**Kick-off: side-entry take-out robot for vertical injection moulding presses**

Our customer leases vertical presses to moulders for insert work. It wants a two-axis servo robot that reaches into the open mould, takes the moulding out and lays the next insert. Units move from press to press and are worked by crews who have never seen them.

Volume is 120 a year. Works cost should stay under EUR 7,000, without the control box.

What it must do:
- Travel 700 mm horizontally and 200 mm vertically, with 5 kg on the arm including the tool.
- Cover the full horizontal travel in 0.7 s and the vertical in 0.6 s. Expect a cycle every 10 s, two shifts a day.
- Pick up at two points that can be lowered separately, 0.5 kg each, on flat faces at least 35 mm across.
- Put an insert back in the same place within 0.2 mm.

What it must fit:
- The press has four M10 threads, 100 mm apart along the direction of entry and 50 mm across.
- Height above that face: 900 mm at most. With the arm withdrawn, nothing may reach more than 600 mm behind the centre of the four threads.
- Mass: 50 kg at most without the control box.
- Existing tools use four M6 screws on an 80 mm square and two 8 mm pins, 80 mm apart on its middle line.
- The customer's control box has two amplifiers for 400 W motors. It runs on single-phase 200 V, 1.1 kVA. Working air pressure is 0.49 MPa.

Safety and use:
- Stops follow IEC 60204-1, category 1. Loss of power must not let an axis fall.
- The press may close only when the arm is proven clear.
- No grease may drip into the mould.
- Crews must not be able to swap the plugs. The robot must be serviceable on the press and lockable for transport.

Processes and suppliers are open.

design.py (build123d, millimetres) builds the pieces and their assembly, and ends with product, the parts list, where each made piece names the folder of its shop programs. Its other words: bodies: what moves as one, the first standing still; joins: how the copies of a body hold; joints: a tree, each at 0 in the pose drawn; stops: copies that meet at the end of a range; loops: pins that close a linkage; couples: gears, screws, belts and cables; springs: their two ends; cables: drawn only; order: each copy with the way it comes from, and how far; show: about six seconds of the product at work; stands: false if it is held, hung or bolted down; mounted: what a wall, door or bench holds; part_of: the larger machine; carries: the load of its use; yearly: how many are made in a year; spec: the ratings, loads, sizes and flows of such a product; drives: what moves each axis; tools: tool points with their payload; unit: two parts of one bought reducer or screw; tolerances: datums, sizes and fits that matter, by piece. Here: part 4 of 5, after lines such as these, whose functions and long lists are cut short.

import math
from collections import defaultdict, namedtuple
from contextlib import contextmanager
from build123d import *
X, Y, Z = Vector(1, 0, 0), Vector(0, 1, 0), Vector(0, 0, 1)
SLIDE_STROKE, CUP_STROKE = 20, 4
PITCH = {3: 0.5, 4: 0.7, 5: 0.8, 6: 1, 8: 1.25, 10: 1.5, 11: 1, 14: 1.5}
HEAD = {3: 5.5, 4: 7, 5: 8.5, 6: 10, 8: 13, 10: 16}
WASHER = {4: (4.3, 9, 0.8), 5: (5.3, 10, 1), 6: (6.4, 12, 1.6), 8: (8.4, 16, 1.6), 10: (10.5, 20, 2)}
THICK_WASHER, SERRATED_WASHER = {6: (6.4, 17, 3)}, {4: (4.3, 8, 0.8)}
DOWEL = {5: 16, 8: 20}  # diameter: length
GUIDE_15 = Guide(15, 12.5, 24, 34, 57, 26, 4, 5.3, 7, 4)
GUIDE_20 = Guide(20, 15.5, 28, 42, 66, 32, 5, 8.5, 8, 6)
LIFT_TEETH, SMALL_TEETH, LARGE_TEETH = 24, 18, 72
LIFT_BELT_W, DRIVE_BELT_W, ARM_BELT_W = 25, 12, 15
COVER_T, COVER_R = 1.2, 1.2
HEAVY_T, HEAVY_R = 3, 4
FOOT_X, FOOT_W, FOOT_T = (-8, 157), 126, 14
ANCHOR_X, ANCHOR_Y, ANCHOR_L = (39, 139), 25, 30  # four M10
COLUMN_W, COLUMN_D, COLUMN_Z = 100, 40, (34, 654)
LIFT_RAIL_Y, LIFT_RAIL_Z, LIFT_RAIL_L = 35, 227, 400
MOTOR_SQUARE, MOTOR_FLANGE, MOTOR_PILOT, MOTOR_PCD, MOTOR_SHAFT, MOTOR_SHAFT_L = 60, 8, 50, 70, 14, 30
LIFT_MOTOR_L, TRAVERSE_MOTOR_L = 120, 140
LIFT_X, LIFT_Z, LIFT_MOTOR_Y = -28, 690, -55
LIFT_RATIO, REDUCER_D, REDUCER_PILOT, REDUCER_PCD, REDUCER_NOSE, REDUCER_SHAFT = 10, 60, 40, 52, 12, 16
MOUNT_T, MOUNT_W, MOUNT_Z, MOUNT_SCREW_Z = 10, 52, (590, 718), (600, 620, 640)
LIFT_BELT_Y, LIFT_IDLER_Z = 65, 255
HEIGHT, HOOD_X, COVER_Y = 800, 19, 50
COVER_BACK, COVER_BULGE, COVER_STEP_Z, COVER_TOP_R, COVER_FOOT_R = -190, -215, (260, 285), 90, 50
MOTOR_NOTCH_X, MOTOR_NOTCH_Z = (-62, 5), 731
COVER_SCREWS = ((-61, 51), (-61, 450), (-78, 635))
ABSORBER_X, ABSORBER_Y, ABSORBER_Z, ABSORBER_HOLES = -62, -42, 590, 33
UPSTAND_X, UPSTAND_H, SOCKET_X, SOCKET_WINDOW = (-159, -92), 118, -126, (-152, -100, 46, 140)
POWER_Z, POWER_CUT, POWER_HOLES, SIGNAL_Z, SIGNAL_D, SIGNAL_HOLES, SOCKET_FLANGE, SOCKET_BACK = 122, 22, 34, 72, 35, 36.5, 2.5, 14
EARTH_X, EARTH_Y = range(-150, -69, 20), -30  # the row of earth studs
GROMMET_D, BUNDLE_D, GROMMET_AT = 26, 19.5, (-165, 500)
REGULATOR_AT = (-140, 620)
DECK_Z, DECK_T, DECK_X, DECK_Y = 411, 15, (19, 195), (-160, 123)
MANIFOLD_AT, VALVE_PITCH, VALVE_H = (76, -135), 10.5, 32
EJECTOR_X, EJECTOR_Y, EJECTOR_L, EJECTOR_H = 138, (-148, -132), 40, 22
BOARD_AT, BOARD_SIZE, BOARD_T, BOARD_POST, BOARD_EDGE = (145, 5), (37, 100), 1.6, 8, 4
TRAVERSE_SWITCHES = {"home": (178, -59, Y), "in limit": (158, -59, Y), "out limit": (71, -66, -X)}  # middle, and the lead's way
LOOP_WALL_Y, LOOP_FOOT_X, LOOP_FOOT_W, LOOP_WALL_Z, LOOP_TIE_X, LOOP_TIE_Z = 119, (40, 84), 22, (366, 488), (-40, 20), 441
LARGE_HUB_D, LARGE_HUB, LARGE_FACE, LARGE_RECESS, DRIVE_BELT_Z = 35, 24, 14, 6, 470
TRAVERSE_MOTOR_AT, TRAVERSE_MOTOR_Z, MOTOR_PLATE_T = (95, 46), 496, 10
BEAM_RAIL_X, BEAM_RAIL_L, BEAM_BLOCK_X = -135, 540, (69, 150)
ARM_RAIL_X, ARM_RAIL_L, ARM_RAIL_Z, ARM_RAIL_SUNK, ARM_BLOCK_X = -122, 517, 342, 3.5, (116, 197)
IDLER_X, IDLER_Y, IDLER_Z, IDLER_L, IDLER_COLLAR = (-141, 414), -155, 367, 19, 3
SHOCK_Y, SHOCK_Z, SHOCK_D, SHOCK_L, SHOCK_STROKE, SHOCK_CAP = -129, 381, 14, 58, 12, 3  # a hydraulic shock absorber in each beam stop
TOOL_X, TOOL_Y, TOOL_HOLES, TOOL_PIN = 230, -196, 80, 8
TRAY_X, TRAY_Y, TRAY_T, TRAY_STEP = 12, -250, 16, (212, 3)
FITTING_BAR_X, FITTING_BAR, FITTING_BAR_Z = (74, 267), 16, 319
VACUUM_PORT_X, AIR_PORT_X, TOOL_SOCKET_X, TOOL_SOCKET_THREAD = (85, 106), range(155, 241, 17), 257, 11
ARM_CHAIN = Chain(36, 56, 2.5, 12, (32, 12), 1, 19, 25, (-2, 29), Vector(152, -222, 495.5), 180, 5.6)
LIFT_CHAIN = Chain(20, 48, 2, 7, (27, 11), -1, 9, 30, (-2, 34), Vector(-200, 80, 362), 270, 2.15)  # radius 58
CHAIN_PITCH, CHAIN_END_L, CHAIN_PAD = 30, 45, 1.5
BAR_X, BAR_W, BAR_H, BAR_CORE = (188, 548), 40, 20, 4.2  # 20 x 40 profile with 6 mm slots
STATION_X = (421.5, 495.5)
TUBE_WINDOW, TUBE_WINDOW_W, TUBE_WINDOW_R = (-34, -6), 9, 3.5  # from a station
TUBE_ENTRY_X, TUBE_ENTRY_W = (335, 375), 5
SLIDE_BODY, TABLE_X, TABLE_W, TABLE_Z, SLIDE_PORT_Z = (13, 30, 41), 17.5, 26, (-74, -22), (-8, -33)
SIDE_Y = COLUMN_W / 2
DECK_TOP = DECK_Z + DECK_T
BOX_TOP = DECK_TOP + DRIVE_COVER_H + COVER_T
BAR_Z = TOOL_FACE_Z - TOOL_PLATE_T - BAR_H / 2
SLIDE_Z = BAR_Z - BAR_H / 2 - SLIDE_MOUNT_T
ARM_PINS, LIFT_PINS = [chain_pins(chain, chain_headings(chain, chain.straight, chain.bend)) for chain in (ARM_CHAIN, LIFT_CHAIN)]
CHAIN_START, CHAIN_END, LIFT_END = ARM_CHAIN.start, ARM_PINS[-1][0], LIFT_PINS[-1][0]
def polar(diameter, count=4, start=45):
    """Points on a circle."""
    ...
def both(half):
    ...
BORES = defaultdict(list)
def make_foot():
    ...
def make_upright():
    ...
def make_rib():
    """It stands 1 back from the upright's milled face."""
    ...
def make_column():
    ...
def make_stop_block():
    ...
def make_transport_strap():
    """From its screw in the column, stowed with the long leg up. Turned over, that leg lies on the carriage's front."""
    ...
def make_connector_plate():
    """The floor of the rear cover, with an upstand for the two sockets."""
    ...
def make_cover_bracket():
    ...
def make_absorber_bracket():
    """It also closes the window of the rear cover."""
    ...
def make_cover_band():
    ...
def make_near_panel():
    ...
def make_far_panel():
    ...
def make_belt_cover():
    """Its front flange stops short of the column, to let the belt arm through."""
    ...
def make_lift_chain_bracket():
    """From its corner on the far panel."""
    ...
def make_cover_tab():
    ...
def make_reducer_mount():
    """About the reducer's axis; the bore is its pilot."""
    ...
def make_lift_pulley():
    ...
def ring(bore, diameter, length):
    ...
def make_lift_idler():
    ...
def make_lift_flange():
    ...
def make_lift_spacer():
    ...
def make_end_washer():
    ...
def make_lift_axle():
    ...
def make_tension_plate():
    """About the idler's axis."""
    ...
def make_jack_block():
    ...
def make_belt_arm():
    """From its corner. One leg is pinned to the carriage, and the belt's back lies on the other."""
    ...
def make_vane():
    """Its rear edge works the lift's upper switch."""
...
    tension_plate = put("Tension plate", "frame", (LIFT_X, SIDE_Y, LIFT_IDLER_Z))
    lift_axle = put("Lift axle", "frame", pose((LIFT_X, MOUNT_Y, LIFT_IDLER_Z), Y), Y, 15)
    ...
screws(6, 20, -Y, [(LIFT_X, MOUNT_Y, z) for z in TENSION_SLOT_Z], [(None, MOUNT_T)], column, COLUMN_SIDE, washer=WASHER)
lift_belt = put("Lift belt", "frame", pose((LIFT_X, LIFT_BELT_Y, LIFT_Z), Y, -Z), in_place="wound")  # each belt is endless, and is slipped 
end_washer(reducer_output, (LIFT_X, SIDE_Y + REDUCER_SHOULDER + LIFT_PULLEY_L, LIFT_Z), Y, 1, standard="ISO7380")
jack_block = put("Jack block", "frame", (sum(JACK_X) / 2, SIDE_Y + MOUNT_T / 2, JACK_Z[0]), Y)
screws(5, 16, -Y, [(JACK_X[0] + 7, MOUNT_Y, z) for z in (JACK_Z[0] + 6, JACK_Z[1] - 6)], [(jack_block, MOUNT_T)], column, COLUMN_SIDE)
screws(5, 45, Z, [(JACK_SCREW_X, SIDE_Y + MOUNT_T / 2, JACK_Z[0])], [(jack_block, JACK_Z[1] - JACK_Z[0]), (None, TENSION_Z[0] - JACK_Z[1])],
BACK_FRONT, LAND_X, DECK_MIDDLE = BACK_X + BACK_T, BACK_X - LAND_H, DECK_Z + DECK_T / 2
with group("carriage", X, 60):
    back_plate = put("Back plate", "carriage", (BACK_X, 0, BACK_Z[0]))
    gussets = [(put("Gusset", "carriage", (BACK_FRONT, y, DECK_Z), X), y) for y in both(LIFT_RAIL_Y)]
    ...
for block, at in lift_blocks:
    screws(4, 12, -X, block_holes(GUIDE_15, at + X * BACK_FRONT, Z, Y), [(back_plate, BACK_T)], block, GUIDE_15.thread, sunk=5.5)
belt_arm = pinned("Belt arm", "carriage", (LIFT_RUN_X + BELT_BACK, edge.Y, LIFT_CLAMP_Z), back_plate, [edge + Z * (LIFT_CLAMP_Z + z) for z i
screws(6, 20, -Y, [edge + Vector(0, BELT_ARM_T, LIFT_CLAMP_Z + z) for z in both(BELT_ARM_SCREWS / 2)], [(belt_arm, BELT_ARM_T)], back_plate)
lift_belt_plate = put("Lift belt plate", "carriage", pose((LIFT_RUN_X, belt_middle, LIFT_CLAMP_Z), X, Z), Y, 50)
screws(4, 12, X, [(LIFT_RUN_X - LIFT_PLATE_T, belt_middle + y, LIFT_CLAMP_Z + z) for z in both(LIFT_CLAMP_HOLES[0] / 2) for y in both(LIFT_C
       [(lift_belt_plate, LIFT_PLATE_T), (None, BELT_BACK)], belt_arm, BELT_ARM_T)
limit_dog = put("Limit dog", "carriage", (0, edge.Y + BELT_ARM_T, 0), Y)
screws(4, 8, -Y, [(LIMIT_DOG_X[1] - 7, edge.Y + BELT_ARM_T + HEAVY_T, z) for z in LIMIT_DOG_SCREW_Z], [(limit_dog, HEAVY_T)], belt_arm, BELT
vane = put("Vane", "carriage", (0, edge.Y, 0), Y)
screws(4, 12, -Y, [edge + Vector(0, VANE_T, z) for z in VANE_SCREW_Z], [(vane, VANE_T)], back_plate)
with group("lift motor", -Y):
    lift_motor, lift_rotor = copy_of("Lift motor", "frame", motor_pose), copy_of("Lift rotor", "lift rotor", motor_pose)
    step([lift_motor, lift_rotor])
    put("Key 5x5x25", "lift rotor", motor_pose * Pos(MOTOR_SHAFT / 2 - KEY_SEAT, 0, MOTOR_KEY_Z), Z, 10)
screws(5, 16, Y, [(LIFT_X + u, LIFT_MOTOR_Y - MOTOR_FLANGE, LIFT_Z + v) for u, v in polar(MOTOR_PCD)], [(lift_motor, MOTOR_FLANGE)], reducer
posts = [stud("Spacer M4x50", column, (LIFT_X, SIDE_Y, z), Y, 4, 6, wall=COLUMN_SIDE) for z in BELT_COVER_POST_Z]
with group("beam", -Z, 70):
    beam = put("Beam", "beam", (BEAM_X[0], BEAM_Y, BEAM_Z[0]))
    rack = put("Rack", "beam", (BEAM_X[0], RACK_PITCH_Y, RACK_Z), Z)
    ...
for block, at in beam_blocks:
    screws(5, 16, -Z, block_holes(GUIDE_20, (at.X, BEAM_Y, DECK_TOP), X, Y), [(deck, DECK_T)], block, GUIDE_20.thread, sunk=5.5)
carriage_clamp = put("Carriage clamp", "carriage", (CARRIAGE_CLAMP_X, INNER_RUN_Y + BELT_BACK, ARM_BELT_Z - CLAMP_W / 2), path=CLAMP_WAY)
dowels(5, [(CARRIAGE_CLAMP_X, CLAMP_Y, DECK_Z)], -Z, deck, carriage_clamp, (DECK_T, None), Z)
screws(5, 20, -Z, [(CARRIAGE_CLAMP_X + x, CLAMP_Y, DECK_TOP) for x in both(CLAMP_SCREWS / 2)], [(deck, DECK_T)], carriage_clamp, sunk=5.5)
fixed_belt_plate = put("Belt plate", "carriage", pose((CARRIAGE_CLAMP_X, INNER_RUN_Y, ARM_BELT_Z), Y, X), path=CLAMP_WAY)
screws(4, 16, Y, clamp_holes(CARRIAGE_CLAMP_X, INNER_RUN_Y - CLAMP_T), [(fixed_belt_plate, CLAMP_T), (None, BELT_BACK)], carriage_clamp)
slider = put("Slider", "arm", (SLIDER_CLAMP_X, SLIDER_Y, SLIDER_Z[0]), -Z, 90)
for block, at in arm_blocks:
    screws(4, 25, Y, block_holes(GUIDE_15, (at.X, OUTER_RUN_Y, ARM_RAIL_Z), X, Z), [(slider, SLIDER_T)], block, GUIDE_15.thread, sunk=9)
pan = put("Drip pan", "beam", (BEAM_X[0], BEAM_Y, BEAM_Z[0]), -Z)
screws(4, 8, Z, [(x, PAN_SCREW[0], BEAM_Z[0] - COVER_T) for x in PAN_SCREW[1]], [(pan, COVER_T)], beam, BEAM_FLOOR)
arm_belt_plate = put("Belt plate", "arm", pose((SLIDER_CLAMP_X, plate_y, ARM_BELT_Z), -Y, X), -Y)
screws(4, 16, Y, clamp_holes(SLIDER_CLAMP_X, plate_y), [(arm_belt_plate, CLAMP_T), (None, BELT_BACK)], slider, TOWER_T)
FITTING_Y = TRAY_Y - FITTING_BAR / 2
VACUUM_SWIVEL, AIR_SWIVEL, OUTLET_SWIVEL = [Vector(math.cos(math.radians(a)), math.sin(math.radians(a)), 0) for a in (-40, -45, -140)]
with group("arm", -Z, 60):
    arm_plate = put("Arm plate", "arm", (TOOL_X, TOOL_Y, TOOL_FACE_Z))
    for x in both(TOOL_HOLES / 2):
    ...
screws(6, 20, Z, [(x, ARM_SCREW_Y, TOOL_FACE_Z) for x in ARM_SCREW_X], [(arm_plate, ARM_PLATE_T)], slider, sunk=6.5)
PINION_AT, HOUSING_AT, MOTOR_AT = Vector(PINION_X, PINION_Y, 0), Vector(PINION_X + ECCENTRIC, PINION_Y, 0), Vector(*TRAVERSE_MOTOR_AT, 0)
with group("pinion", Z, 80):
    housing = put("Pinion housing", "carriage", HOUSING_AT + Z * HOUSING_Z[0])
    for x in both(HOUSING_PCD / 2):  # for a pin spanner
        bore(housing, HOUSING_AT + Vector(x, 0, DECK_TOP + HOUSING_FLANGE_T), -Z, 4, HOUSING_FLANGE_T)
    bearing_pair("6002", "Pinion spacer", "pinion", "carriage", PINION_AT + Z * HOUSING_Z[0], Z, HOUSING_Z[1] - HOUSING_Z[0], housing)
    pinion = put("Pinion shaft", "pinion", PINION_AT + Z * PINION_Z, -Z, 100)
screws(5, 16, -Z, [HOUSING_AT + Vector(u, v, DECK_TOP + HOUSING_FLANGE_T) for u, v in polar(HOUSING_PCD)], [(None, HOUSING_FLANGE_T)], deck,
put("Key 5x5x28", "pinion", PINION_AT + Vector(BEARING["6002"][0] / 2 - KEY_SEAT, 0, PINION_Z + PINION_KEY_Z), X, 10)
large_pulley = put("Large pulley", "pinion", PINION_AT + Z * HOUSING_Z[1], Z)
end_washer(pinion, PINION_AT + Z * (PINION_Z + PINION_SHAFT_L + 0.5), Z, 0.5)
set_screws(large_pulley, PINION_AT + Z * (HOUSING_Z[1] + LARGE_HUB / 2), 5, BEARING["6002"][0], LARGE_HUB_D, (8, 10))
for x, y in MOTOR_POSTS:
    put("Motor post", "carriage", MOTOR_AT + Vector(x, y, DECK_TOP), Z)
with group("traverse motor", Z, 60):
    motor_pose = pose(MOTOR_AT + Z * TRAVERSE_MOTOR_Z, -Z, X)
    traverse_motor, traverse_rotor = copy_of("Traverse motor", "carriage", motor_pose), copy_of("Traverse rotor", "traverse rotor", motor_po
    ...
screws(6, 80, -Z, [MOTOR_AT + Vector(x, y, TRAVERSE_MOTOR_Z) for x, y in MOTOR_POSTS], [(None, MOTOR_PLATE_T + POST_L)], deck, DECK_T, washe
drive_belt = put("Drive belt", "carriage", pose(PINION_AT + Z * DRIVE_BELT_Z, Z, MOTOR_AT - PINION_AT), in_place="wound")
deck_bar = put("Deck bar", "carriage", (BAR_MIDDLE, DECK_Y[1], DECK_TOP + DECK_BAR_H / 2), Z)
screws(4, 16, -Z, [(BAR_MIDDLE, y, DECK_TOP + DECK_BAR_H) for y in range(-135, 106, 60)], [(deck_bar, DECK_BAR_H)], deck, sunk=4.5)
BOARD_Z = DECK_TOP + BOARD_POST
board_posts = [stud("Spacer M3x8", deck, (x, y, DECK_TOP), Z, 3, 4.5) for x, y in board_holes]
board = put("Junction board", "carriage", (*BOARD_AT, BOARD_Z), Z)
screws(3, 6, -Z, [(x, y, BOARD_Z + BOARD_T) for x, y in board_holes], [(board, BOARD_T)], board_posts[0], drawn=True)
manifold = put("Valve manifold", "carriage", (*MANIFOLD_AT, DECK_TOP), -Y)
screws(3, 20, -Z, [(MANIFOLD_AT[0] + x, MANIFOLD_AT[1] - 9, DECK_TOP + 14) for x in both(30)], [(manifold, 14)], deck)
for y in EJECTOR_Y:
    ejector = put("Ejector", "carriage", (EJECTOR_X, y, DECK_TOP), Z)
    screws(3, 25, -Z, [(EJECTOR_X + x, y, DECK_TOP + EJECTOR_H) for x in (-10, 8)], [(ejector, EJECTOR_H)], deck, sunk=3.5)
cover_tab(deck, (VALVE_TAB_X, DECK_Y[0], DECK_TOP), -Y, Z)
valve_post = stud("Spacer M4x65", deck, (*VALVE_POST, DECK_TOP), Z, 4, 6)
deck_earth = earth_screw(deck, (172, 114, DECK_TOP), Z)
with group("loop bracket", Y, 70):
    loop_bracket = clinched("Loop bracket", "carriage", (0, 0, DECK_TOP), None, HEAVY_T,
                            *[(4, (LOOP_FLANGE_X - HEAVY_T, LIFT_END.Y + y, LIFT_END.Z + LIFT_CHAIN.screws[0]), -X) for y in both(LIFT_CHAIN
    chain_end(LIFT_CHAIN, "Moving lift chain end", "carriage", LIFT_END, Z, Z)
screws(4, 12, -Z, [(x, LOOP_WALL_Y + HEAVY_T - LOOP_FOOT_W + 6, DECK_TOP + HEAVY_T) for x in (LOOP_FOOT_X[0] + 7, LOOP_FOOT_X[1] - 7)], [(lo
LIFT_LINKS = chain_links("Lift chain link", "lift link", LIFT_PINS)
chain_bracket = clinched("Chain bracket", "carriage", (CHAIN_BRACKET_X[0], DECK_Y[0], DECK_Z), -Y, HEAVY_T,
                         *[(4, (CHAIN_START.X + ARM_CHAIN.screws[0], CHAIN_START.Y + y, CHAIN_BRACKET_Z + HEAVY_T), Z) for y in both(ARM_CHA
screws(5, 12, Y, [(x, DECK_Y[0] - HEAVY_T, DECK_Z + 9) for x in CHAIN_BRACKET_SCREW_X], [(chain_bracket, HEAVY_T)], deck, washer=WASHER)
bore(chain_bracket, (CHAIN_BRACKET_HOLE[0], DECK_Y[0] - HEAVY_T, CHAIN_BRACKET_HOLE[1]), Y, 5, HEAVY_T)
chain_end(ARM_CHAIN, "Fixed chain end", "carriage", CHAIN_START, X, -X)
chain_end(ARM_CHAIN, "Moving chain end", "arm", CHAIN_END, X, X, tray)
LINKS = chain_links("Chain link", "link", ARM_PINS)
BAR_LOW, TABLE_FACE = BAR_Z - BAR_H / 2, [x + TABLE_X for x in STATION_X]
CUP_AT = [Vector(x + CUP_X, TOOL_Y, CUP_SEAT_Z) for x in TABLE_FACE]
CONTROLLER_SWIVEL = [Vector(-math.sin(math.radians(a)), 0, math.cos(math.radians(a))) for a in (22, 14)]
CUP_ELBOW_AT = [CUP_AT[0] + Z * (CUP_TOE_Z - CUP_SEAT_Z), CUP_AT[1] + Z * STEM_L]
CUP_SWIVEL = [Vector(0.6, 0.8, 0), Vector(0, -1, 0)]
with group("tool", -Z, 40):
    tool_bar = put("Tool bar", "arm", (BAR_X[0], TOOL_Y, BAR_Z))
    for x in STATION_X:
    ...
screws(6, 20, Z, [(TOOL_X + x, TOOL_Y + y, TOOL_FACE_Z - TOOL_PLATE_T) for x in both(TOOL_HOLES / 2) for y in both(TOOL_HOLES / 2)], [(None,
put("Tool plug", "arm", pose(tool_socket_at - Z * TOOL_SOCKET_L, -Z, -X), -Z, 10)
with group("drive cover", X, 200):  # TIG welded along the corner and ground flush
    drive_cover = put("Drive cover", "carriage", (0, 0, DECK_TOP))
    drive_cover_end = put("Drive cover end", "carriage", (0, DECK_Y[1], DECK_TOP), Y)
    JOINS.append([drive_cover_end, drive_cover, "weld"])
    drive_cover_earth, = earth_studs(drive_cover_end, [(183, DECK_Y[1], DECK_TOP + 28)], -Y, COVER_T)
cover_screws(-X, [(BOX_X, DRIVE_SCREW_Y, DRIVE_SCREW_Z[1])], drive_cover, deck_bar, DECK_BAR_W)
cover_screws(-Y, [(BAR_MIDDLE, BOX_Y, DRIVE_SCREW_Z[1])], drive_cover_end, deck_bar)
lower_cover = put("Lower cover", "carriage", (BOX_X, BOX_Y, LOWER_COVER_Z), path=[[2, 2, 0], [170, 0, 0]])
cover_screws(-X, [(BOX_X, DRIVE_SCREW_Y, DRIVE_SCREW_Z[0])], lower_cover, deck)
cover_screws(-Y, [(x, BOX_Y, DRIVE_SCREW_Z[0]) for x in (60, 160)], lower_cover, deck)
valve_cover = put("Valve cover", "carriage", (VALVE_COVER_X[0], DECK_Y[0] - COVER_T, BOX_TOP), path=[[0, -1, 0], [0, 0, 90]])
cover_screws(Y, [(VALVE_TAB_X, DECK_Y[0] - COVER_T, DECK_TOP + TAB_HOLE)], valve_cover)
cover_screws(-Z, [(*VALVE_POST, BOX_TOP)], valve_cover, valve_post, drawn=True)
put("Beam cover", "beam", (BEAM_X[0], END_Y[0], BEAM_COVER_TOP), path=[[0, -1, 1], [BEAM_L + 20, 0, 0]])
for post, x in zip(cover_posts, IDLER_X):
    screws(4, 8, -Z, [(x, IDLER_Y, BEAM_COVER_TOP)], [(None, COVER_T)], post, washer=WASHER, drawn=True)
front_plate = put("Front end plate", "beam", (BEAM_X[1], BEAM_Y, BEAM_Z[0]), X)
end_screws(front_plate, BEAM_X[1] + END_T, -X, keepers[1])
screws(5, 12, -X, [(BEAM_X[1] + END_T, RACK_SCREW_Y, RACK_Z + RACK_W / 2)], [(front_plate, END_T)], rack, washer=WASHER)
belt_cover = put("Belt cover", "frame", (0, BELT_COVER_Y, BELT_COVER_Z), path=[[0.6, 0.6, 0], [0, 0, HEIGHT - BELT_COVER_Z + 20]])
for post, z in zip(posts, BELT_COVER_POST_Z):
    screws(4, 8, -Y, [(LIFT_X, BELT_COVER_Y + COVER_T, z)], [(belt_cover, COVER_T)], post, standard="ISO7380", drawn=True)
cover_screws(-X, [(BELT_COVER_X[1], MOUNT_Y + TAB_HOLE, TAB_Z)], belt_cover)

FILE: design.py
with group("rear cover", path=[[0, -1, 0], [0, 0, 90], [-280, 0, 0]]):  # TIG welded along the corner and ground flush
    near_panel = put("Near panel", "frame", (0, -COVER_Y, 0))
    band = put("Cover band", "frame", (0, 0, 0), Y)
    JOINS.append([band, near_panel, "weld"])
    band_earth, = earth_studs(band, [(COVER_BULGE + COVER_T, EARTH_Y, 160)], X, COVER_T)
    JOINS.append([put("Edge trim", "frame", (MOTOR_NOTCH_X[0] + 1.5, -COVER_Y - COVER_T / 2, MOTOR_NOTCH_Z), -Z, 10), near_panel, "clamp"])  # over the motor's cables
cover_screws(Y, [(x, -COVER_Y - COVER_T, z) for x, z in COVER_SCREWS], near_panel)

# ---------------------------------------------------------------- cables and tubes

def via(body, point, way):
    return body, Vector(point), Vector(way).normalized()


def route(body, radius, *corners):
    """A way on one body from corner to corner, with a bend at each."""
    points = [Vector(c) for c in corners]
    ways = [(b - a).normalized() for a, b in zip(points, points[1:])]
    run = [via(body, points[0], ways[0])]
    for corner, before, after in zip(points[1:], ways, ways[1:]):
        reach = radius * math.tan(math.radians(before.get_angle(after)) / 2)
        run += [via(body, corner - before * reach, before), via(body, corner + after * reach, after)]
    return run + [via(body, points[-1], ways[-1])]


def lane(run, across, u, v):
    """One line of a bundle that follows run without twisting; across is the way of u at its start."""
    line = []
    for body, point, way in run:
        if line and (line[-1][2] + way).length > 0.1:
            across = across - (line[-1][2] + way) * (across.dot(way) / (1 + line[-1][2].dot(way)))
        elif line:
            chord = (point - line[-1][1]).normalized()
            across = across - chord * 2 * across.dot(chord)
        line.append((body, point + across * u + way.cross(across) * v, way))
    return line


CABLES = []
RAISED = Z * (ANCHOR_L - FOOT_T - WASHER[10][2])  # the anchor screws' tips are the lowest points: the whole is raised by their reach


def raised(point):
    return [round(v, 3) for v in Vector(point) + RAISED]


def cable(d, *runs, finish="#141416 rubber"):
    points = [point for run in runs for point in run]
    kept = [p for p, q in zip(points, points[1:]) if (p[1] - q[1]).length > 1] + points[-1:]
    CABLES.append({"d": d, "finish": finish, "through": [[body, [round(v, 1) for v in raised(point)], [round(v, 3) for v in way]] for body, point, way in kept]})


def tie(body, at, way, diameter, along=Vector(), finish="#1b1c20 plastic"):
    """A cable tie, drawn as a cord round its bundle, which is wider by along to each side if it is flat"""
    plane = Plane(at, z_dir=way)
    rim = [(plane.x_dir * u + plane.y_dir * v, plane.y_dir * u - plane.x_dir * v) for u, v in polar(diameter, 6) + polar(diameter, 1)]
    cable(2, [via(body, Vector(at) + out + along * math.copysign(1, out.dot(along)), ahead) for out, ahead in rim], finish=finish)


def backward(run):
    return [(body, point, -way) for body, point, way in run[::-1]]


def mouth(body, seat, out, swivel, tube, longer=0):
    """Where a tube leaves an elbow."""
    _, height, reach = elbow_sizes(tube, longer)
    return via(body, Vector(seat) + out * height + swivel * (reach - 2), swivel)


# The junction board's plugs: middle, from the board's corner
PLUGS = {"box": (18.5, 90), "valves": (18.5, 58), "tool": (18.5, 29), "vacuum 1": (8, 21), "vacuum 2": (18.5, 21), "clear": (29, 21), "out limit": (8, 13), "in limit": (18.5, 13), "home": (29, 13)}


def plug(name, z=BOARD_T + 1):
    return Vector(BOARD_AT[0] + PLUGS[name][0], BOARD_AT[1] + PLUGS[name][1], BOARD_Z + z)

POWER_SOCKET, SIGNAL_SOCKET = [Vector(SOCKET_X, SIDE_Y - SOCKET_BACK, z) for z in (POWER_Z, SIGNAL_Z)]
OVER_REDUCER, EARTH_LEAD = LIFT_Z + 35.5, "#7aa82c rubber"

# Lift motor, its brake's absorber and the lift's two switches
power_plug, encoder_plug = LIFT_MOTOR_Y - POWER_PLUG["Lift motor"] + 11, LIFT_MOTOR_Y - LIFT_MOTOR_L + 22
x, y, z = POWER_SOCKET + Vector(5, 0, 4)
cable(7, route("frame", 23, (x, y, z), (x, 12, z), (x, 12, OVER_REDUCER), (LIFT_X, 12, OVER_REDUCER), (LIFT_X, power_plug + BOOT_L, OVER_REDUCER)))
cable(4, route("frame", 13, (ABSORBER_X - 7, ABSORBER_Y - 5, ABSORBER_Z), (-100, ABSORBER_Y - 5, ABSORBER_Z), (-100, -20, ABSORBER_Z + 20), (-100, -20, OVER_REDUCER), (LIFT_X - 9, -20, OVER_REDUCER), (LIFT_X - 9, power_plug, OVER_REDUCER)))
x, y, z = SIGNAL_SOCKET + Vector(7, 0, 7)
cable(6, route("frame", 22, (x, y, z), (x, -5, z), (x, -5, 200), (-81, 19, 400), (-81, 19, 640), (-81, 25, OVER_REDUCER), (LIFT_X + 16, 25, OVER_REDUCER), (LIFT_X + 16, -60, OVER_REDUCER), (LIFT_X + 14, -78, OVER_REDUCER + 10),
               (LIFT_X + 8, -122, OVER_REDUCER + 10), (LIFT_X + 4, encoder_plug + 8, OVER_REDUCER + 2), (LIFT_X + 4, encoder_plug, OVER_REDUCER + 2)))
for switch, start, (edge_x, low) in ((upper_switch, SIGNAL_SOCKET + X * 12, (-51, MOUNT_Z[0] - 4)), (lower_switch, SIGNAL_SOCKET + Vector(10, 0, -6), (-COLUMN_D - 3, 170))):
    cable(3, route("frame", 9, start, start - Y * 25, (edge_x - 25, start.Y - 25, start.Z + 40), (edge_x - 25, start.Y - 25, low), (edge_x, start.Y - 25, low), (edge_x, switch.Y + 3, low), (switch.X, switch.Y, low), switch))

# Earth: from the power socket to the row of studs, and from there to the rear cover, the far panel and the column
start = POWER_SOCKET + Vector(0, 0, -7)
cable(3, route("frame", 10, start, (start.X, EARTH_Y, start.Z), (earth_row[1].X, EARTH_Y, 70), earth_row[1]), finish=EARTH_LEAD)
for eye, out, stud_at in ((band_earth, X, earth_row[0]), (panel_earth, -Y, earth_row[3]), (column_earth, -X, earth_row[4])):
    cable(3, route("frame", 10, stud_at, stud_at + Z * 25, eye + out * 25, eye), finish=EARTH_LEAD)

# Through the lift's chain to the carriage. Each line: diameter, y in the chain, height along the loop bracket
LIFT_LINES = {"air": (8, 66, 484), "signals": (7, 74.5, 474), "power": (7, 82.5, 464), "encoder": (6, 89.5, 455), "earth": (3, 95, 447)}
DUCT_Y, MOUTH_Z = LOOP_WALL_Y - 4.5, LIFT_CHAIN.start.Z + CHAIN_END_L


def lift_line(name, before, after, **words):
    """before: its corners on the frame, above the chain; after: those on the deck."""
    d, y, high = LIFT_LINES[name]
    fixed, moving = LIFT_CHAIN.start.X, LIFT_END.X
    cable(d, route("frame", 3 * d, *before, (fixed, y, MOUTH_Z + 30), (fixed, y, LIFT_CHAIN.start.Z + 15)),
          [via(body, pin + way * CHAIN_PITCH / 2 + Y * (y - pin.Y), way) for body, (pin, way) in zip(LIFT_LINKS, LIFT_PINS)],
          route("carriage", 3 * d, (moving, y, LIFT_END.Z + 15), (moving, y, high - DUCT_Y + y), (moving, DUCT_Y, high), (after[0][0], DUCT_Y, high), *after[1:]), **words)


def riser(name, start, out, y, u, v):
    """From start inside the rear cover, up at y, and out through the grommet."""
    x, z = GROMMET_AT[0] + u, GROMMET_AT[1] + v
    first = start + out * ((y - start.Y) * out.Y or 60)
    return [start, first, first + Z * (200 - first.Z), (x, y, z - 100), (x, y, z), (x, LIFT_LINES[name][1], z)]


motor_side, under_belt = MOTOR_AT.X + MOTOR_SQUARE / 2, DRIVE_BELT_Z - 8
power_end, encoder_end = TRAVERSE_MOTOR_Z + POWER_PLUG["Traverse motor"] - 11 - BOOT_L, TRAVERSE_MOTOR_Z + TRAVERSE_MOTOR_L - 22
lift_line("power", riser("power", POWER_SOCKET + Vector(-5, 0, 4), -Y, 10, -4, 4), [(172,), (172, MOTOR_AT.Y, under_belt), (motor_side + 5.5, MOTOR_AT.Y, under_belt), (motor_side + 5.5, MOTOR_AT.Y, power_end)])
lift_line("encoder", riser("encoder", SIGNAL_SOCKET + Vector(-2, 0, 9), -Y, -5, 4, 4),
          [(181,), (181, MOTOR_AT.Y - 9, under_belt), (motor_side + 7, MOTOR_AT.Y - 9, under_belt), (motor_side + 7, MOTOR_AT.Y - 9, TRAVERSE_MOTOR_Z + 30), (motor_side + 14, MOTOR_AT.Y - 7, power_end + 5),
           (motor_side + 14, MOTOR_AT.Y - 7, encoder_end - 9), (motor_side + 12.5, MOTOR_AT.Y - 6, encoder_end)])
lift_line("signals", riser("signals", SIGNAL_SOCKET + Vector(-9, 0, 0), -Y, -12, -4, -4), [(100,), (plug("box").X, plug("box").Y, LIFT_LINES["signals"][2]), plug("box")])
lift_line("earth", riser("earth", earth_row[2], Z, 20, 4, -4), [(deck_earth.X,), deck_earth], finish=EARTH_LEAD)
cable(3, [via("carriage", deck_earth, (-1, -0.2, 0.3)), via("carriage", deck_earth + Vector(-22, -6, 14), Z), via("carriage", drive_cover_earth, (1, 0.3, -0.2))], finish=EARTH_LEAD)
regulator_out, supply = Vector(REGULATOR_AT[0] - 32, PANEL_Y + 21, REGULATOR_AT[1]), Vector(MANIFOLD_AT[0], MANIFOLD_AT[1] + 12, DECK_TOP + 7)
lift_line("air", [regulator_out, (LIFT_CHAIN.start.X, regulator_out.Y, regulator_out.Z), (LIFT_CHAIN.start.X, LIFT_LINES["air"][1], GROMMET_AT[1] + 30)],
          [(BACK_FRONT + 6,), (BACK_FRONT + 6, -25, DECK_TOP + 14), (supply.X - 2, -75, supply.Z), supply])

# From the board to the traverse switches, the valves and the vacuum switches
for name, (_, _, lead) in TRAVERSE_SWITCHES.items():
    under = switch_leads[name] + lead * 10
    cable(3, route("carriage", 9, switch_leads[name], under, (under.X, under.Y, BOARD_Z + 23), plug(name, 23), plug(name)))
cable(5, route("carriage", 15, plug("valves"), plug("valves", 18), (120, 10, BOARD_Z + 16), (88, -30, BOARD_Z + 16), (MANIFOLD_AT[0] + 10, -85, BOARD_Z + 16), (MANIFOLD_AT[0] + 10, MANIFOLD_AT[1] + 17, BOARD_Z + 16)))
VALVE_PORTS = [[Vector(MANIFOLD_AT[0] + x, MANIFOLD_AT[1] + y, DECK_TOP + VALVE_H - 3) for y in ports] for x, ports in zip(VALVE_X, VALVE_PORT_Y)]
for k, y in enumerate(EJECTOR_Y):
    top, port, inlet = Vector(EJECTOR_X + 15, y, DECK_TOP + EJECTOR_H), VALVE_PORTS[3 + k][0], Vector(EJECTOR_X - 16, y, DECK_TOP + EJECTOR_H - 3)
    cable(3, route("carriage", 9, plug(f"vacuum {k + 1}"), plug(f"vacuum {k + 1}", 14 + 4 * k), (166 + 4 * k, -30, BOARD_Z + 16), (166 + 4 * k, -100, BOARD_Z + 28), top + Z * 14, top))
    cable(4, route("carriage", 12, port, port + Z * 14, (inlet.X, y, port.Z + 14), inlet))

# The tool's lines: over the arch, through the chain, and down to the fitting bar
arch_y, arch_z, arch_x = MANIFOLD_AT[1], DECK_TOP + 33, CHAIN_START.X + CHAIN_END_L + 42
tool_run = (route("carriage", 38, (DECK_X[1] - 2, arch_y, arch_z), (arch_x, arch_y, arch_z), (arch_x, CHAIN_START.Y, CHAIN_START.Z), CHAIN_START + X * 20)
            + [via(body, pin + way * CHAIN_PITCH / 2, way) for body, (pin, way) in zip(LINKS, ARM_PINS)]
            + [via("arm", CHAIN_END + X * (CHAIN_END_L + 3), X), via("arm", CHAIN_END + Vector(CHAIN_END_L + 34, -31, -12), (0, -1, -0.4))])
AIR_LANES = [(u, v) for v in both(5.2) for u in (-4.4, 0, 4.4)]
VACUUM_LANES = [(-3.1, 0), (3.1, 0)]
FRONT_Y, UNDER_Z = TRAY_Y - 34, FITTING_BAR_Z - 13


def to_fitting(x, swivel, tube, u, v):
    sag = [via("arm", (place, FRONT_Y - u / 2, FITTING_BAR_Z + height + v / 2), (-1, 0, slope)) for place, height, slope in ((245, 14, -0.12), (195, 11, 0), (150, 19, 0.25)) if place > x + 38]
    return sag + backward([mouth("arm", (x, FITTING_Y, FITTING_BAR_Z + FITTING_BAR), Z, swivel, tube, LONG_ELBOW * (tube == 6))])


for k, (x, (u, v)) in enumerate(zip(AIR_PORT_X, AIR_LANES)):  # two for each slide, and a spare grip circuit, whose elbows stay shut without a tube
    port, line, high = VALVE_PORTS[k // 2][k % 2], lane(tool_run, Y, u, v), BOX_TOP - 6 - 4.2 * (k // 2)
    cable(4, route("carriage", 13, port, (port.X, port.Y, high), (140, port.Y, high)), line, to_fitting(x, AIR_SWIVEL, 4, u, v))
for x, y, (u, v) in zip(VACUUM_PORT_X, EJECTOR_Y, VACUUM_LANES):
    cable(6, [via("carriage", (EJECTOR_X + EJECTOR_L / 2 - 3, y, DECK_TOP + 16), X)], lane(tool_run, Y, u, v), to_fitting(x, VACUUM_SWIVEL, 6, u, v))

# The small loop from the fitting bar to the tool bar
small_loop = [via("arm", *point) for point in (((55, TRAY_Y - 16, 300), (-1, 0.15, -0.2)), ((-18, TRAY_Y + 6, 262), (0, 0.2, -1)), ((25, TOOL_Y - 30, 241), (1, 0.15, -0.05)), ((100, TOOL_Y - 19, 242), (1, 0.14, 0.03)),
                                              ((170, TOOL_Y - 10, 246), (1, 0.1, 0.08)), ((235, TOOL_Y - 4, 255), (1, 0.06, 0.2)), ((300, TOOL_Y, 267), (1, 0, 0.1)))]


def from_fitting(x, swivel, tube, u, v):
    along = [via("arm", (place, TRAY_Y - 26 + u / 2, UNDER_Z + v / 2), -X) for place in (170, 105) if place < x - 40]
    return [mouth("arm", (x, FITTING_Y, FITTING_BAR_Z), -Z, swivel, tube)] + along + lane(small_loop, Vector(0.15, 1, 0).normalized(), u, v)[x < 100:]


for k, (x, (u, v), rise) in enumerate(zip(AIR_PORT_X, AIR_LANES[:2] + AIR_LANES[3:5], (2, -2, 6, -6))):
    station, port = STATION_X[k // 2], k % 2
    inside = [via("arm", (TUBE_ENTRY_X[0] + 12 - rise * 2, TOOL_Y, BAR_LOW), (1, 0, 0.7)), via("arm", (station + TUBE_WINDOW[0] - 1, TOOL_Y, BAR_Z + math.copysign(2, rise)), X)]
    if k > 1:
        inside[1:1] = [via("arm", (place, TOOL_Y, BAR_Z + rise), X) for place in (TUBE_ENTRY_X[1] + 4, STATION_X[0])]
    out = [via("arm", (station + TUBE_WINDOW[0] + 15, TOOL_Y - BAR_W / 2, BAR_Z + math.copysign(2, rise)), (0.5, -1, 0))] + [via("arm", (station - 13, TOOL_Y - BAR_W / 2 - 5, SLIDE_Z - 4), (0.25, 0, -1))] * port
    cable(4, from_fitting(x, OUTLET_SWIVEL, 4, u, v), inside, out, backward([mouth("arm", (station, TOOL_Y - SLIDE_BODY[1] / 2, SLIDE_Z + SLIDE_PORT_Z[port]), -Y, CONTROLLER_SWIVEL[port], 4)]))
BEHIND_Y = TOOL_Y + BAR_W / 2 + 3
for k, (x, (u, v)) in enumerate(zip(VACUUM_PORT_X, ((3.1, 0), (5.5, 5.4)))):
    behind = [via("arm", (355, BEHIND_Y + 1 + 5 * k, BAR_LOW - 6), (1, 0.15, 0.2))] + [via("arm", (place, BEHIND_Y + 3 + 6 * k, BAR_LOW + 3), X) for place in (400, 450 + 55 * k)]
    bow = [via("arm", (485, BEHIND_Y + 5, 250), -Z)] if k == 0 else [via("arm", (CUP_AT[1].X + 6, TOOL_Y, BAR_LOW - 8), -Y), via("arm", (CUP_AT[1].X + 2, TOOL_Y - 29, 250), -Z)]
    cable(6, from_fitting(x, OUTLET_SWIVEL, 6, u, v), behind[:-1])
    cable(6, behind[-2:], bow, [via(("table 1", "cup stem")[k], CUP_ELBOW_AT[k] + Z * BARB_Z + CUP_SWIVEL[k] * (BARB_L - 3), -CUP_SWIVEL[k])], finish="#a9b4c8 plastic")  # a straight union, which is not drawn, joins the soft tube to the black one


# Through the chain to the arm's switch and to the tool socket
def arm_lead(name, d, x, u, *after):
    cable(d, route("carriage", 3 * d, plug(name), plug(name, 27), (x, -60, BOARD_Z + 24), (x, arch_y + u, BOARD_Z + 24), (DECK_X[1] - 3, arch_y + u, BOARD_Z + 25)), lane(tool_run, Y, u, 1)[1:-1], *after)


arm_lead("clear", 3, 174, -8, route("arm", 12, (TOOL_SOCKET_X + 12, CHAIN_END.Y + 24, 346), (TOOL_SOCKET_X + 12, arm_switch.Y, 341), (150, arm_switch.Y, 341), arm_switch))
arm_lead("tool", 4, 181, 8.3, [via("arm", tool_socket_at + Vector(3, 12, 36), (0, -1, -0.4)), via("arm", tool_socket_at + Z * FITTING_BAR, -Z), via("arm", tool_socket_at + Z * TOOL_SOCKET_STUD, -Z)])

# The tool's own lead: from its plug round the small loop, where it parts into the cores and leads of the slides' switches
parting = Vector(215, TOOL_Y - 11, 244)
cable(4, [via("arm", tool_socket_at - Vector(x, 0, TOOL_SOCKET_L + TOOL_PLUG_Z), -X) for x in (TOOL_PLUG_REACH, 140)], lane(small_loop, Y, -4.6, 0)[:-2], [via("arm", parting, X)])
for k, x in enumerate(STATION_X):
    joint, switch_end = [via("arm", (275 + 8 * k, TOOL_Y - 9 - 3 * k, 249 - 4 * k), (1, 0, 0.4))], Vector(x + 2, TOOL_Y + SLIDE_BODY[1] / 2 + 2, SLIDE_Z - 23)
    for core, colour in enumerate(("#b5482a", "#2a55a8", "#141416")):
        cable(1.2, [via("arm", parting, X), via("arm", parting + Vector(32, -3 * k - 1.3 * core, 2.5 - 2.5 * core - 3 * k), X)], joint, finish=f"{colour} plastic")
    spare = [via("arm", (x + 16 + 9 * math.cos(a), BEHIND_Y - 3 + a / 2, SLIDE_Z - 14 + 9 * math.sin(a)), (math.sin(a), -0.05, -math.cos(a))) for a in (math.pi / 2 * q for q in range(5, -2, -1))]  # coiled
    cable(2.5, joint, [via("arm", (330, TOOL_Y - 9 - 3 * k, 268 - 4 * k), (1, 0, 0.2)), via("arm", (385, BEHIND_Y - 2, BAR_LOW - 3 - 3 * k), X)], [via("arm", (x - 35, BEHIND_Y - 3, BAR_LOW - 3), X)] * k,
          spare, [via("arm", switch_end, -X)], finish="#8d9096 plastic")

# Ties: on the grommet's sleeve and at the ends of both chains, where they take the pull, and along the arches and loops
tie("frame", (GROMMET_AT[0], COVER_Y - 7, GROMMET_AT[1]), Y, BUNDLE_D + 5)
for body, at in (("frame", LIFT_CHAIN.start), ("carriage", LIFT_END)):
    tie(body, at + Z * (CHAIN_END_L + 2), Z, 11, Y * 13)
for x in LOOP_TIE_X:
    (near, far), top = (DUCT_Y - 5.2, LOOP_WALL_Y + HEAVY_T + 2.2), LOOP_WALL_Z[1] + 2.2
    cable(2, route("carriage", 4, (x, near, 465), (x, near, top), (x, far, top), (x, far, LOOP_TIE_Z), (x, near, LOOP_TIE_Z), (x, near, 464)), finish="#1b1c20 plastic")
tie("carriage", CHAIN_START + X * (CHAIN_END_L - 5), X, 21)
tie("arm", CHAIN_END + X * (CHAIN_END_L - 5), X, 21)
for body, point, way in tool_run[2:4] + small_loop[:6]:
    tie(body, point, way, 20)
for x, z in ((195, 11), (150, 19)):
    tie("arm", (x, FRONT_Y, FITTING_BAR_Z + z), X, 13)
for x in (156, 105):  # white markers that name the tubes
    tie("arm", (x, TRAY_Y - 26, UNDER_Z), X, 13, finish="#eef1f6 plastic")


def copies(piece, shape):
    return [Pos(RAISED) * place * shape for place in PLACES[piece]]


if __name__ == "__main__":
    assembly = Compound(children=[
        Pos(RAISED) * PLACES["Foot"][0] * make_foot(),  # Foot-1
        Pos(RAISED) * PLACES["Upright"][0] * make_upright(),  # Upright-1
        *copies("Rib", make_rib()),  # Rib
        Pos(RAISED) * PLACES["Column"][0] * make_column(),  # Column-1
        *copies("Lift rail", make_rail("Lift rail", GUIDE_15, LIFT_RAIL_L)),  # Lift rail
        *copies("Block 15", make_block("Block 15", GUIDE_15)),  # Block 15
        *copies("Grease nipple M4", make_grease_nipple(4)),  # Grease nipple M4
        *copies("Stop block", make_stop_block()),  # Stop block
        Pos(RAISED) * PLACES["Transport strap"][0] * make_transport_strap(),  # Transport strap-1
        *copies("Cover bracket", make_cover_bracket()),  # Cover bracket
        *copies("Clinch nut M4", make_clinch_nut(4)),  # Clinch nut M4
        Pos(RAISED) * PLACES["Connector plate"][0] * make_connector_plate(),  # Connector plate-1
        *copies("Clinch nut M3", make_clinch_nut(3)),  # Clinch nut M3
        *copies("Earth stud", make_earth_stud()),  # Earth stud
        *copies("Nut M4", make_nut(4)),  # Nut M4
        Pos(RAISED) * PLACES["Power socket"][0] * make_power_socket(),  # Power socket-1
        Pos(RAISED) * PLACES["Signal socket"][0] * make_signal_socket(),  # Signal socket-1
        Pos(RAISED) * PLACES["Absorber bracket"][0] * make_absorber_bracket(),  # Absorber bracket-1
        Pos(RAISED) * PLACES["Surge absorber"][0] * make_surge_absorber(),  # Surge absorber-1
        Pos(RAISED) * PLACES["Reducer mount"][0] * make_reducer_mount(),  # Reducer mount-1
        Pos(RAISED) * PLACES["Reducer"][0] * make_reducer(),  # Reducer-1
        Pos(RAISED) * PLACES["Reducer output"][0] * make_reducer_output(),  # Reducer output-1
        Pos(RAISED) * PLACES["Reducer input"][0] * make_reducer_input(),  # Reducer input-1
        *copies("Proximity switch", make_proximity_switch()),  # Proximity switch
        *copies("Cover tab", make_cover_tab()),  # Cover tab
        Pos(RAISED) * PLACES["Far panel"][0] * make_far_panel(),  # Far panel-1
        Pos(RAISED) * PLACES["Panel grommet"][0] * make_grommet(COVER_T),  # Panel grommet-1
        Pos(RAISED) * PLACES["Filter regulator"][0] * make_regulator(),  # Filter regulator-1
        Pos(RAISED) * PLACES["Lift chain bracket"][0] * make_lift_chain_bracket(),  # Lift chain bracket-1
        Pos(RAISED) * PLACES["Fixed lift chain end"][0] * chain_piece(LIFT_CHAIN, False, True, "Fixed lift chain end"),  # Fixed lift chain end-1
        *copies("Key 5x5x25", make_key(MOTOR_KEY_L)),  # Key 5x5x25
        Pos(RAISED) * PLACES["Lift pulley"][0] * make_lift_pulley(),  # Lift pulley-1
        *copies("End washer", make_end_washer()),  # End washer
        Pos(RAISED) * PLACES["Tension plate"][0] * make_tension_plate(),  # Tension plate-1
        Pos(RAISED) * PLACES["Lift axle"][0] * make_lift_axle(),  # Lift axle-1
        Pos(RAISED) * PLACES["Lift idler"][0] * make_lift_idler(),  # Lift idler-1
        *copies("Lift flange", make_lift_flange()),  # Lift flange
        *copies("Inner ring 6902", make_inner_ring("6902")),  # Inner ring 6902
        *copies("Outer ring 6902", make_outer_ring("6902")),  # Outer ring 6902
        Pos(RAISED) * PLACES["Lift spacer"][0] * make_lift_spacer(),  # Lift spacer-1
        Pos(RAISED) * PLACES["Lift belt"][0] * make_belt(LIFT_Z - LIFT_IDLER_Z, LIFT_TEETH, LIFT_TEETH, LIFT_BELT_W),  # Lift belt-1
        Pos(RAISED) * PLACES["Jack block"][0] * make_jack_block(),  # Jack block-1

        Pos(RAISED) * PLACES["Back plate"][0] * make_back_plate(),  # Back plate-1
        *copies("Gusset", make_gusset()),  # Gusset
        Pos(RAISED) * PLACES["Deck"][0] * make_deck(),  # Deck-1
        Pos(RAISED) * PLACES["Stop bar"][0] * make_stop_bar(),  # Stop bar-1
        *copies("Lift bumper", make_bumper("Lift bumper")),  # Lift bumper
        Pos(RAISED) * PLACES["Belt arm"][0] * make_belt_arm(),  # Belt arm-1
        Pos(RAISED) * PLACES["Lift belt plate"][0] * make_lift_belt_plate(),  # Lift belt plate-1
        Pos(RAISED) * PLACES["Limit dog"][0] * make_limit_dog(),  # Limit dog-1
        Pos(RAISED) * PLACES["Vane"][0] * make_vane(),  # Vane-1
        Pos(RAISED) * PLACES["Lift motor"][0] * make_motor("Lift motor", LIFT_MOTOR_L),  # Lift motor-1
        Pos(RAISED) * PLACES["Lift rotor"][0] * make_rotor(),  # Lift rotor-1
        *copies("Spacer M4x50", make_hex_spacer(4, 50)),  # Spacer M4x50
        Pos(RAISED) * PLACES["Beam"][0] * make_beam(),  # Beam-1
        Pos(RAISED) * PLACES["Rack"][0] * make_rack(),  # Rack-1
        *copies("Switch dog", make_switch_dog()),  # Switch dog
        Pos(RAISED) * PLACES["Beam rail"][0] * make_rail("Beam rail", GUIDE_20, BEAM_RAIL_L),  # Beam rail-1
        *copies("Block 20", make_block("Block 20", GUIDE_20)),  # Block 20
        *copies("Grease nipple M6", make_grease_nipple(6)),  # Grease nipple M6
        Pos(RAISED) * PLACES["Arm rail"][0] * make_rail("Arm rail", GUIDE_15, ARM_RAIL_L),  # Arm rail-1
        *copies("Rail keeper", make_rail_keeper()),  # Rail keeper
        *copies("Beam stop", make_beam_stop()),  # Beam stop
        *copies("Shock absorber", make_shock_absorber()),  # Shock absorber
        *copies("Shock absorber rod", make_shock_rod()),  # Shock absorber rod
        *copies("Lock nut M14", make_nut(14)),  # Lock nut M14
        *copies("Idler block", make_idler_block()),  # Idler block
        *copies("Bumper", make_bumper("Bumper")),  # Bumper
        *copies("Arm axle", make_arm_axle()),  # Arm axle
        *copies("Arm idler", make_arm_idler()),  # Arm idler
        *copies("Small flange", make_small_flange()),  # Small flange
        *copies("Inner ring 698", make_inner_ring("698")),  # Inner ring 698
        *copies("Outer ring 698", make_outer_ring("698")),  # Outer ring 698
        *copies("Arm spacer", make_arm_spacer()),  # Arm spacer
        *copies("Spacer M4x10", make_hex_spacer(4, 10)),  # Spacer M4x10
        Pos(RAISED) * PLACES["Arm belt"][0] * make_belt(IDLER_X[1] - IDLER_X[0], SMALL_TEETH, SMALL_TEETH, ARM_BELT_W),  # Arm belt-1
        Pos(RAISED) * PLACES["Rear end plate"][0] * make_rear_end_plate(),  # Rear end plate-1
        Pos(RAISED) * PLACES["Arm dog"][0] * make_arm_dog(),  # Arm dog-1
        Pos(RAISED) * PLACES["Carriage clamp"][0] * make_carriage_clamp(),  # Carriage clamp-1
        *copies("Belt plate", make_belt_plate()),  # Belt plate
        Pos(RAISED) * PLACES["Slider"][0] * make_slider(),  # Slider-1
        Pos(RAISED) * PLACES["Drip pan"][0] * make_drip_pan(),  # Drip pan-1
        Pos(RAISED) * PLACES["Arm plate"][0] * make_arm_plate(),  # Arm plate-1
        *copies("Tool pin", make_dowel(TOOL_PIN, 2 * TOOL_PIN)),  # Tool pin
        Pos(RAISED) * PLACES["Chain tray"][0] * make_chain_tray(),  # Chain tray-1
        Pos(RAISED) * PLACES["Fitting bar"][0] * make_fitting_bar(),  # Fitting bar-1
        *copies("Long elbow", make_elbow(6, longer=LONG_ELBOW)),  # Long elbow
        *copies("Elbow 6", make_elbow(6)),  # Elbow 6
        *copies("Elbow 4", make_elbow(4)),  # Elbow 4
        *copies("Release sleeve", make_release_sleeve()),  # Release sleeve
        Pos(RAISED) * PLACES["Tool socket"][0] * make_tool_socket(),  # Tool socket-1
        Pos(RAISED) * PLACES["Pinion housing"][0] * make_pinion_housing(),  # Pinion housing-1
        *copies("Inner ring 6002", make_inner_ring("6002")),  # Inner ring 6002
        *copies("Outer ring 6002", make_outer_ring("6002")),  # Outer ring 6002
        Pos(RAISED) * PLACES["Pinion spacer"][0] * make_pinion_spacer(),  # Pinion spacer-1
        Pos(RAISED) * PLACES["Pinion shaft"][0] * make_pinion_shaft(),  # Pinion shaft-1
        Pos(RAISED) * PLACES["Key 5x5x28"][0] * make_key(PINION_KEY_L),  # Key 5x5x28-1
        Pos(RAISED) * PLACES["Large pulley"][0] * make_large_pulley(),  # Large pulley-1
        *copies("Motor post", make_motor_post()),  # Motor post
        Pos(RAISED) * PLACES["Traverse motor"][0] * make_motor("Traverse motor", TRAVERSE_MOTOR_L),  # Traverse motor-1
        Pos(RAISED) * PLACES["Traverse rotor"][0] * make_rotor(),  # Traverse rotor-1
        Pos(RAISED) * PLACES["Motor pulley"][0] * make_motor_pulley(),  # Motor pulley-1
        Pos(RAISED) * PLACES["Motor plate"][0] * make_motor_plate(),  # Motor plate-1
        Pos(RAISED) * PLACES["Drive belt"][0] * make_belt((MOTOR_AT - PINION_AT).length, LARGE_TEETH, SMALL_TEETH, DRIVE_BELT_W),  # Drive belt-1
        Pos(RAISED) * PLACES["Deck bar"][0] * make_deck_bar(),  # Deck bar-1
        *copies("Spacer M3x8", make_hex_spacer(3, 8)),  # Spacer M3x8
        Pos(RAISED) * PLACES["Junction board"][0] * make_junction_board(),  # Junction board-1
        Pos(RAISED) * PLACES["Valve manifold"][0] * make_valve_manifold(),  # Valve manifold-1
        *copies("Ejector", make_ejector()),  # Ejector
        Pos(RAISED) * PLACES["Spacer M4x65"][0] * make_hex_spacer(4, 65),  # Spacer M4x65-1
        Pos(RAISED) * PLACES["Loop bracket"][0] * make_loop_bracket(),  # Loop bracket-1
        Pos(RAISED) * PLACES["Moving lift chain end"][0] * chain_piece(LIFT_CHAIN, True, False, "Moving lift chain end"),  # Moving lift chain end-1
        *copies("Lift chain link", chain_piece(LIFT_CHAIN, True, True)),  # Lift chain link
        Pos(RAISED) * PLACES["Chain bracket"][0] * make_chain_bracket(),  # Chain bracket-1
        Pos(RAISED) * PLACES["Fixed chain end"][0] * chain_piece(ARM_CHAIN, False, True, "Fixed chain end"),  # Fixed chain end-1
        Pos(RAISED) * PLACES["Moving chain end"][0] * chain_piece(ARM_CHAIN, True, False, "Moving chain end"),  # Moving chain end-1
        *copies("Chain link", chain_piece(ARM_CHAIN, True, True)),  # Chain link
        Pos(RAISED) * PLACES["Tool bar"][0] * make_tool_bar(),  # Tool bar-1
        *copies("Window grommet", make_window_grommet()),  # Window grommet
        *copies("Slot nut", make_slot_nut()),  # Slot nut
        *copies("Bar cheek", make_bar_cheek()),  # Bar cheek
        Pos(RAISED) * PLACES["Tool plate"][0] * make_tool_plate(),  # Tool plate-1
        *copies("Air slide", make_air_slide()),  # Air slide
        *copies("Air slide table", make_air_slide_table()),  # Air slide table
        *copies("Slide mount", make_slide_mount()),  # Slide mount
        *copies("Speed controller", make_elbow(4, needle=True)),  # Speed controller
        *copies("Slide switch", make_slide_switch()),  # Slide switch
        Pos(RAISED) * PLACES["Inner cup bracket"][0] * make_inner_cup_bracket(),  # Inner cup bracket-1
        *copies("Cup elbow", make_cup_elbow()),  # Cup elbow
        *copies("Cup adapter", make_cup_adapter()),  # Cup adapter
        *copies("Suction cup", make_suction_cup()),  # Suction cup
        Pos(RAISED) * PLACES["Outer cup bracket"][0] * make_outer_cup_bracket(),  # Outer cup bracket-1
        Pos(RAISED) * PLACES["Stem bush"][0] * make_stem_bush(),  # Stem bush-1
        Pos(RAISED) * PLACES["Cup spring"][0] * make_cup_spring(),  # Cup spring-1
        Pos(RAISED) * PLACES["Cup stem"][0] * make_cup_stem(),  # Cup stem-1
        Pos(RAISED) * PLACES["End cap"][0] * make_end_cap(),  # End cap-1
        Pos(RAISED) * PLACES["Tool plug"][0] * make_tool_plug(),  # Tool plug-1
        Pos(RAISED) * PLACES["Drive cover"][0] * make_drive_cover(),  # Drive cover-1
        Pos(RAISED) * PLACES["Drive cover end"][0] * make_drive_cover_end(),  # Drive cover end-1
        Pos(RAISED) * PLACES["Lower cover"][0] * make_lower_cover(),  # Lower cover-1
        Pos(RAISED) * PLACES["Valve cover"][0] * make_valve_cover(),  # Valve cover-1
        Pos(RAISED) * PLACES["Beam cover"][0] * make_beam_cover(),  # Beam cover-1
        Pos(RAISED) * PLACES["Front end plate"][0] * make_front_end_plate(),  # Front end plate-1
        Pos(RAISED) * PLACES["Belt cover"][0] * make_belt_cover(),  # Belt cover-1
        Pos(RAISED) * PLACES["Near panel"][0] * make_near_panel(),  # Near panel-1
        Pos(RAISED) * PLACES["Cover band"][0] * make_cover_band(),  # Cover band-1
        Pos(RAISED) * PLACES["Edge trim"][0] * make_edge_trim(),  # Edge trim-1
        *copies("Button screw M4x8", make_screw("ISO7380", 4, 8)),  # Button screw M4x8
        *copies("Button screw M4x10", make_screw("ISO7380", 4, 10)),  # Button screw M4x10
        Pos(RAISED) * PLACES["Button screw M5x12"][0] * make_screw("ISO7380", 5, 12),  # Button screw M5x12-1
        *copies("Button screw M5x16", make_screw("ISO7380", 5, 16)),  # Button screw M5x16
        Pos(RAISED) * PLACES["Button screw M6x12"][0] * make_screw("ISO7380", 6, 12),  # Button screw M6x12-1
        *copies("Dowel 5x16", make_dowel(5, DOWEL[5])),  # Dowel 5x16
        *copies("Dowel 8x20", make_dowel(8, DOWEL[8])),  # Dowel 8x20
        *copies("Screw M3x6", make_screw("ISO4762", 3, 6)),  # Screw M3x6
        *copies("Screw M3x8", make_screw("ISO4762", 3, 8)),  # Screw M3x8
        *copies("Screw M3x10", make_screw("ISO4762", 3, 10)),  # Screw M3x10
        *copies("Screw M3x12", make_screw("ISO4762", 3, 12)),  # Screw M3x12
        *copies("Screw M3x20", make_screw("ISO4762", 3, 20)),  # Screw M3x20
        *copies("Screw M3x25", make_screw("ISO4762", 3, 25)),  # Screw M3x25
        *copies("Screw M4x6", make_screw("ISO4762", 4, 6)),  # Screw M4x6
        *copies("Screw M4x8", make_screw("ISO4762", 4, 8)),  # Screw M4x8
        *copies("Screw M4x10", make_screw("ISO4762", 4, 10)),  # Screw M4x10
        *copies("Screw M4x12", make_screw("ISO4762", 4, 12)),  # Screw M4x12
        *copies("Screw M4x16", make_screw("ISO4762", 4, 16)),  # Screw M4x16
        *copies("Screw M4x20", make_screw("ISO4762", 4, 20)),  # Screw M4x20
        *copies("Screw M4x25", make_screw("ISO4762", 4, 25)),  # Screw M4x25
        *copies("Screw M5x10", make_screw("ISO4762", 5, 10)),  # Screw M5x10
        *copies("Screw M5x12", make_screw("ISO4762", 5, 12)),  # Screw M5x12
        *copies("Screw M5x16", make_screw("ISO4762", 5, 16)),  # Screw M5x16
        *copies("Screw M5x20", make_screw("ISO4762", 5, 20)),  # Screw M5x20
        *copies("Screw M5x25", make_screw("ISO4762", 5, 25)),  # Screw M5x25
        Pos(RAISED) * PLACES["Screw M5x45"][0] * make_screw("ISO4762", 5, 45),  # Screw M5x45-1
        *copies("Screw M6x12", make_screw("ISO4762", 6, 12)),  # Screw M6x12
        *copies("Screw M6x20", make_screw("ISO4762", 6, 20)),  # Screw M6x20
        *copies("Screw M6x25", make_screw("ISO4762", 6, 25)),  # Screw M6x25
        *copies("Screw M6x80", make_screw("ISO4762", 6, 80)),  # Screw M6x80
        *copies("Screw M8x25", make_screw("ISO4762", 8, 25)),  # Screw M8x25
        *copies("Screw M10x30", make_screw("ISO4762", 10, 30)),  # Screw M10x30
        *copies("Serrated washer M4", ring(*SERRATED_WASHER[4])),  # Serrated washer M4
        Pos(RAISED) * PLACES["Set screw M4x8"][0] * make_screw("ISO4026", 4, 8),  # Set screw M4x8-1
        Pos(RAISED) * PLACES["Set screw M4x10"][0] * make_screw("ISO4026", 4, 10),  # Set screw M4x10-1
        Pos(RAISED) * PLACES["Set screw M5x8"][0] * make_screw("ISO4026", 5, 8),  # Set screw M5x8-1
        Pos(RAISED) * PLACES["Set screw M5x10"][0] * make_screw("ISO4026", 5, 10),  # Set screw M5x10-1
        *copies("Sunk screw M3x8", make_screw("ISO10642", 3, 8)),  # Sunk screw M3x8
        Pos(RAISED) * PLACES["Sunk screw M8x16"][0] * make_screw("ISO10642", 8, 16),  # Sunk screw M8x16-1
        Pos(RAISED) * PLACES["Thick washer M6"][0] * ring(*THICK_WASHER[6]),  # Thick washer M6-1
        *copies("Washer M4", ring(*WASHER[4])),  # Washer M4
        *copies("Washer M5", ring(*WASHER[5])),  # Washer M5
        *copies("Washer M6", ring(*WASHER[6])),  # Washer M6
        *copies("Washer M8", ring(*WASHER[8])),  # Washer M8
        *copies("Washer M10", ring(*WASHER[10])),  # Washer M10
    ])


def made(material, finish, *names):
    return {name: {"folder": name.lower().replace(" ", "_"), "material": material, "finish": finish} for name in names}


def bought(name, finish, material, grams, *threads, **words):
    return {"bought": name, "finish": finish, "material": material, "grams": grams, **({"threads": list(threads)} if threads else {}), **words}


def thread(male, size, start, end):
    return {"male": male, "d": size, "pitch": PITCH[size], "from": list(start), "to": list(end)}


def tapped(piece):
    return [thread(False, h.d, h.at, Vector(h.at) + Vector(h.way) * h.depth) for h in BORES[piece] if h.kind == "tapped"]


def hex_spacer(size, length):
    return bought(f"hexagon spacer M{size} x {length}, male and female", "zinc steel", "steel", round(0.0011 * HEAD[size] ** 2 * length * 6), thread(True, size, (0, 0, 0), (0, 0, -1.5 * size)), thread(False, size, (0, 0, length), (0, 0, length - 2 * size)))


WHITE, BRIGHT, DARK, BLACK = "#eef1f6 paint", "aluminium", "#1d1f23 paint", "#1b1c20 plastic"
LIFT_MOTOR = "AC servo motor 200 V 400 W, 1.27 N m, 3000 rpm, 60 flange, with 24 V brake and 17-bit encoder"
TRAVERSE_MOTOR = "AC servo motor 200 V 400 W, 1.27 N m, 3000 rpm, 60 flange, high-inertia rotor 0.58 kg cm2, with 24 V brake and 17-bit encoder"
REDUCER = f"planetary reducer size 60, {LIFT_RATIO}:1, 40 N m, for 2.8 kN on its shaft, keyed input"
GUIDE_NAMES = {size: f"profile rail guide SSR{size}XW" for size in (15, 20)}
AIR_SLIDE = f"air slide table, cylinder bore {PISTON_D}, stroke {SLIDE_STROKE}"
CHAIN_NAME, LIFT_CHAIN_NAME = [f"closed cable chain {chain.height} x {chain.width}, pitch {CHAIN_PITCH}" for chain in (ARM_CHAIN, LIFT_CHAIN)]
SHOCK = f"hydraulic shock absorber M{SHOCK_D} x 1.5, self-compensating, stroke {SHOCK_STROKE}, 31 J"
ELBOW_4 = "self-sealing push-in elbow M5 with gasket, for 4 mm tube"
STUD_M5 = thread(True, 5, (0, 0, 0), (0, 0, -ELBOW_STUD))
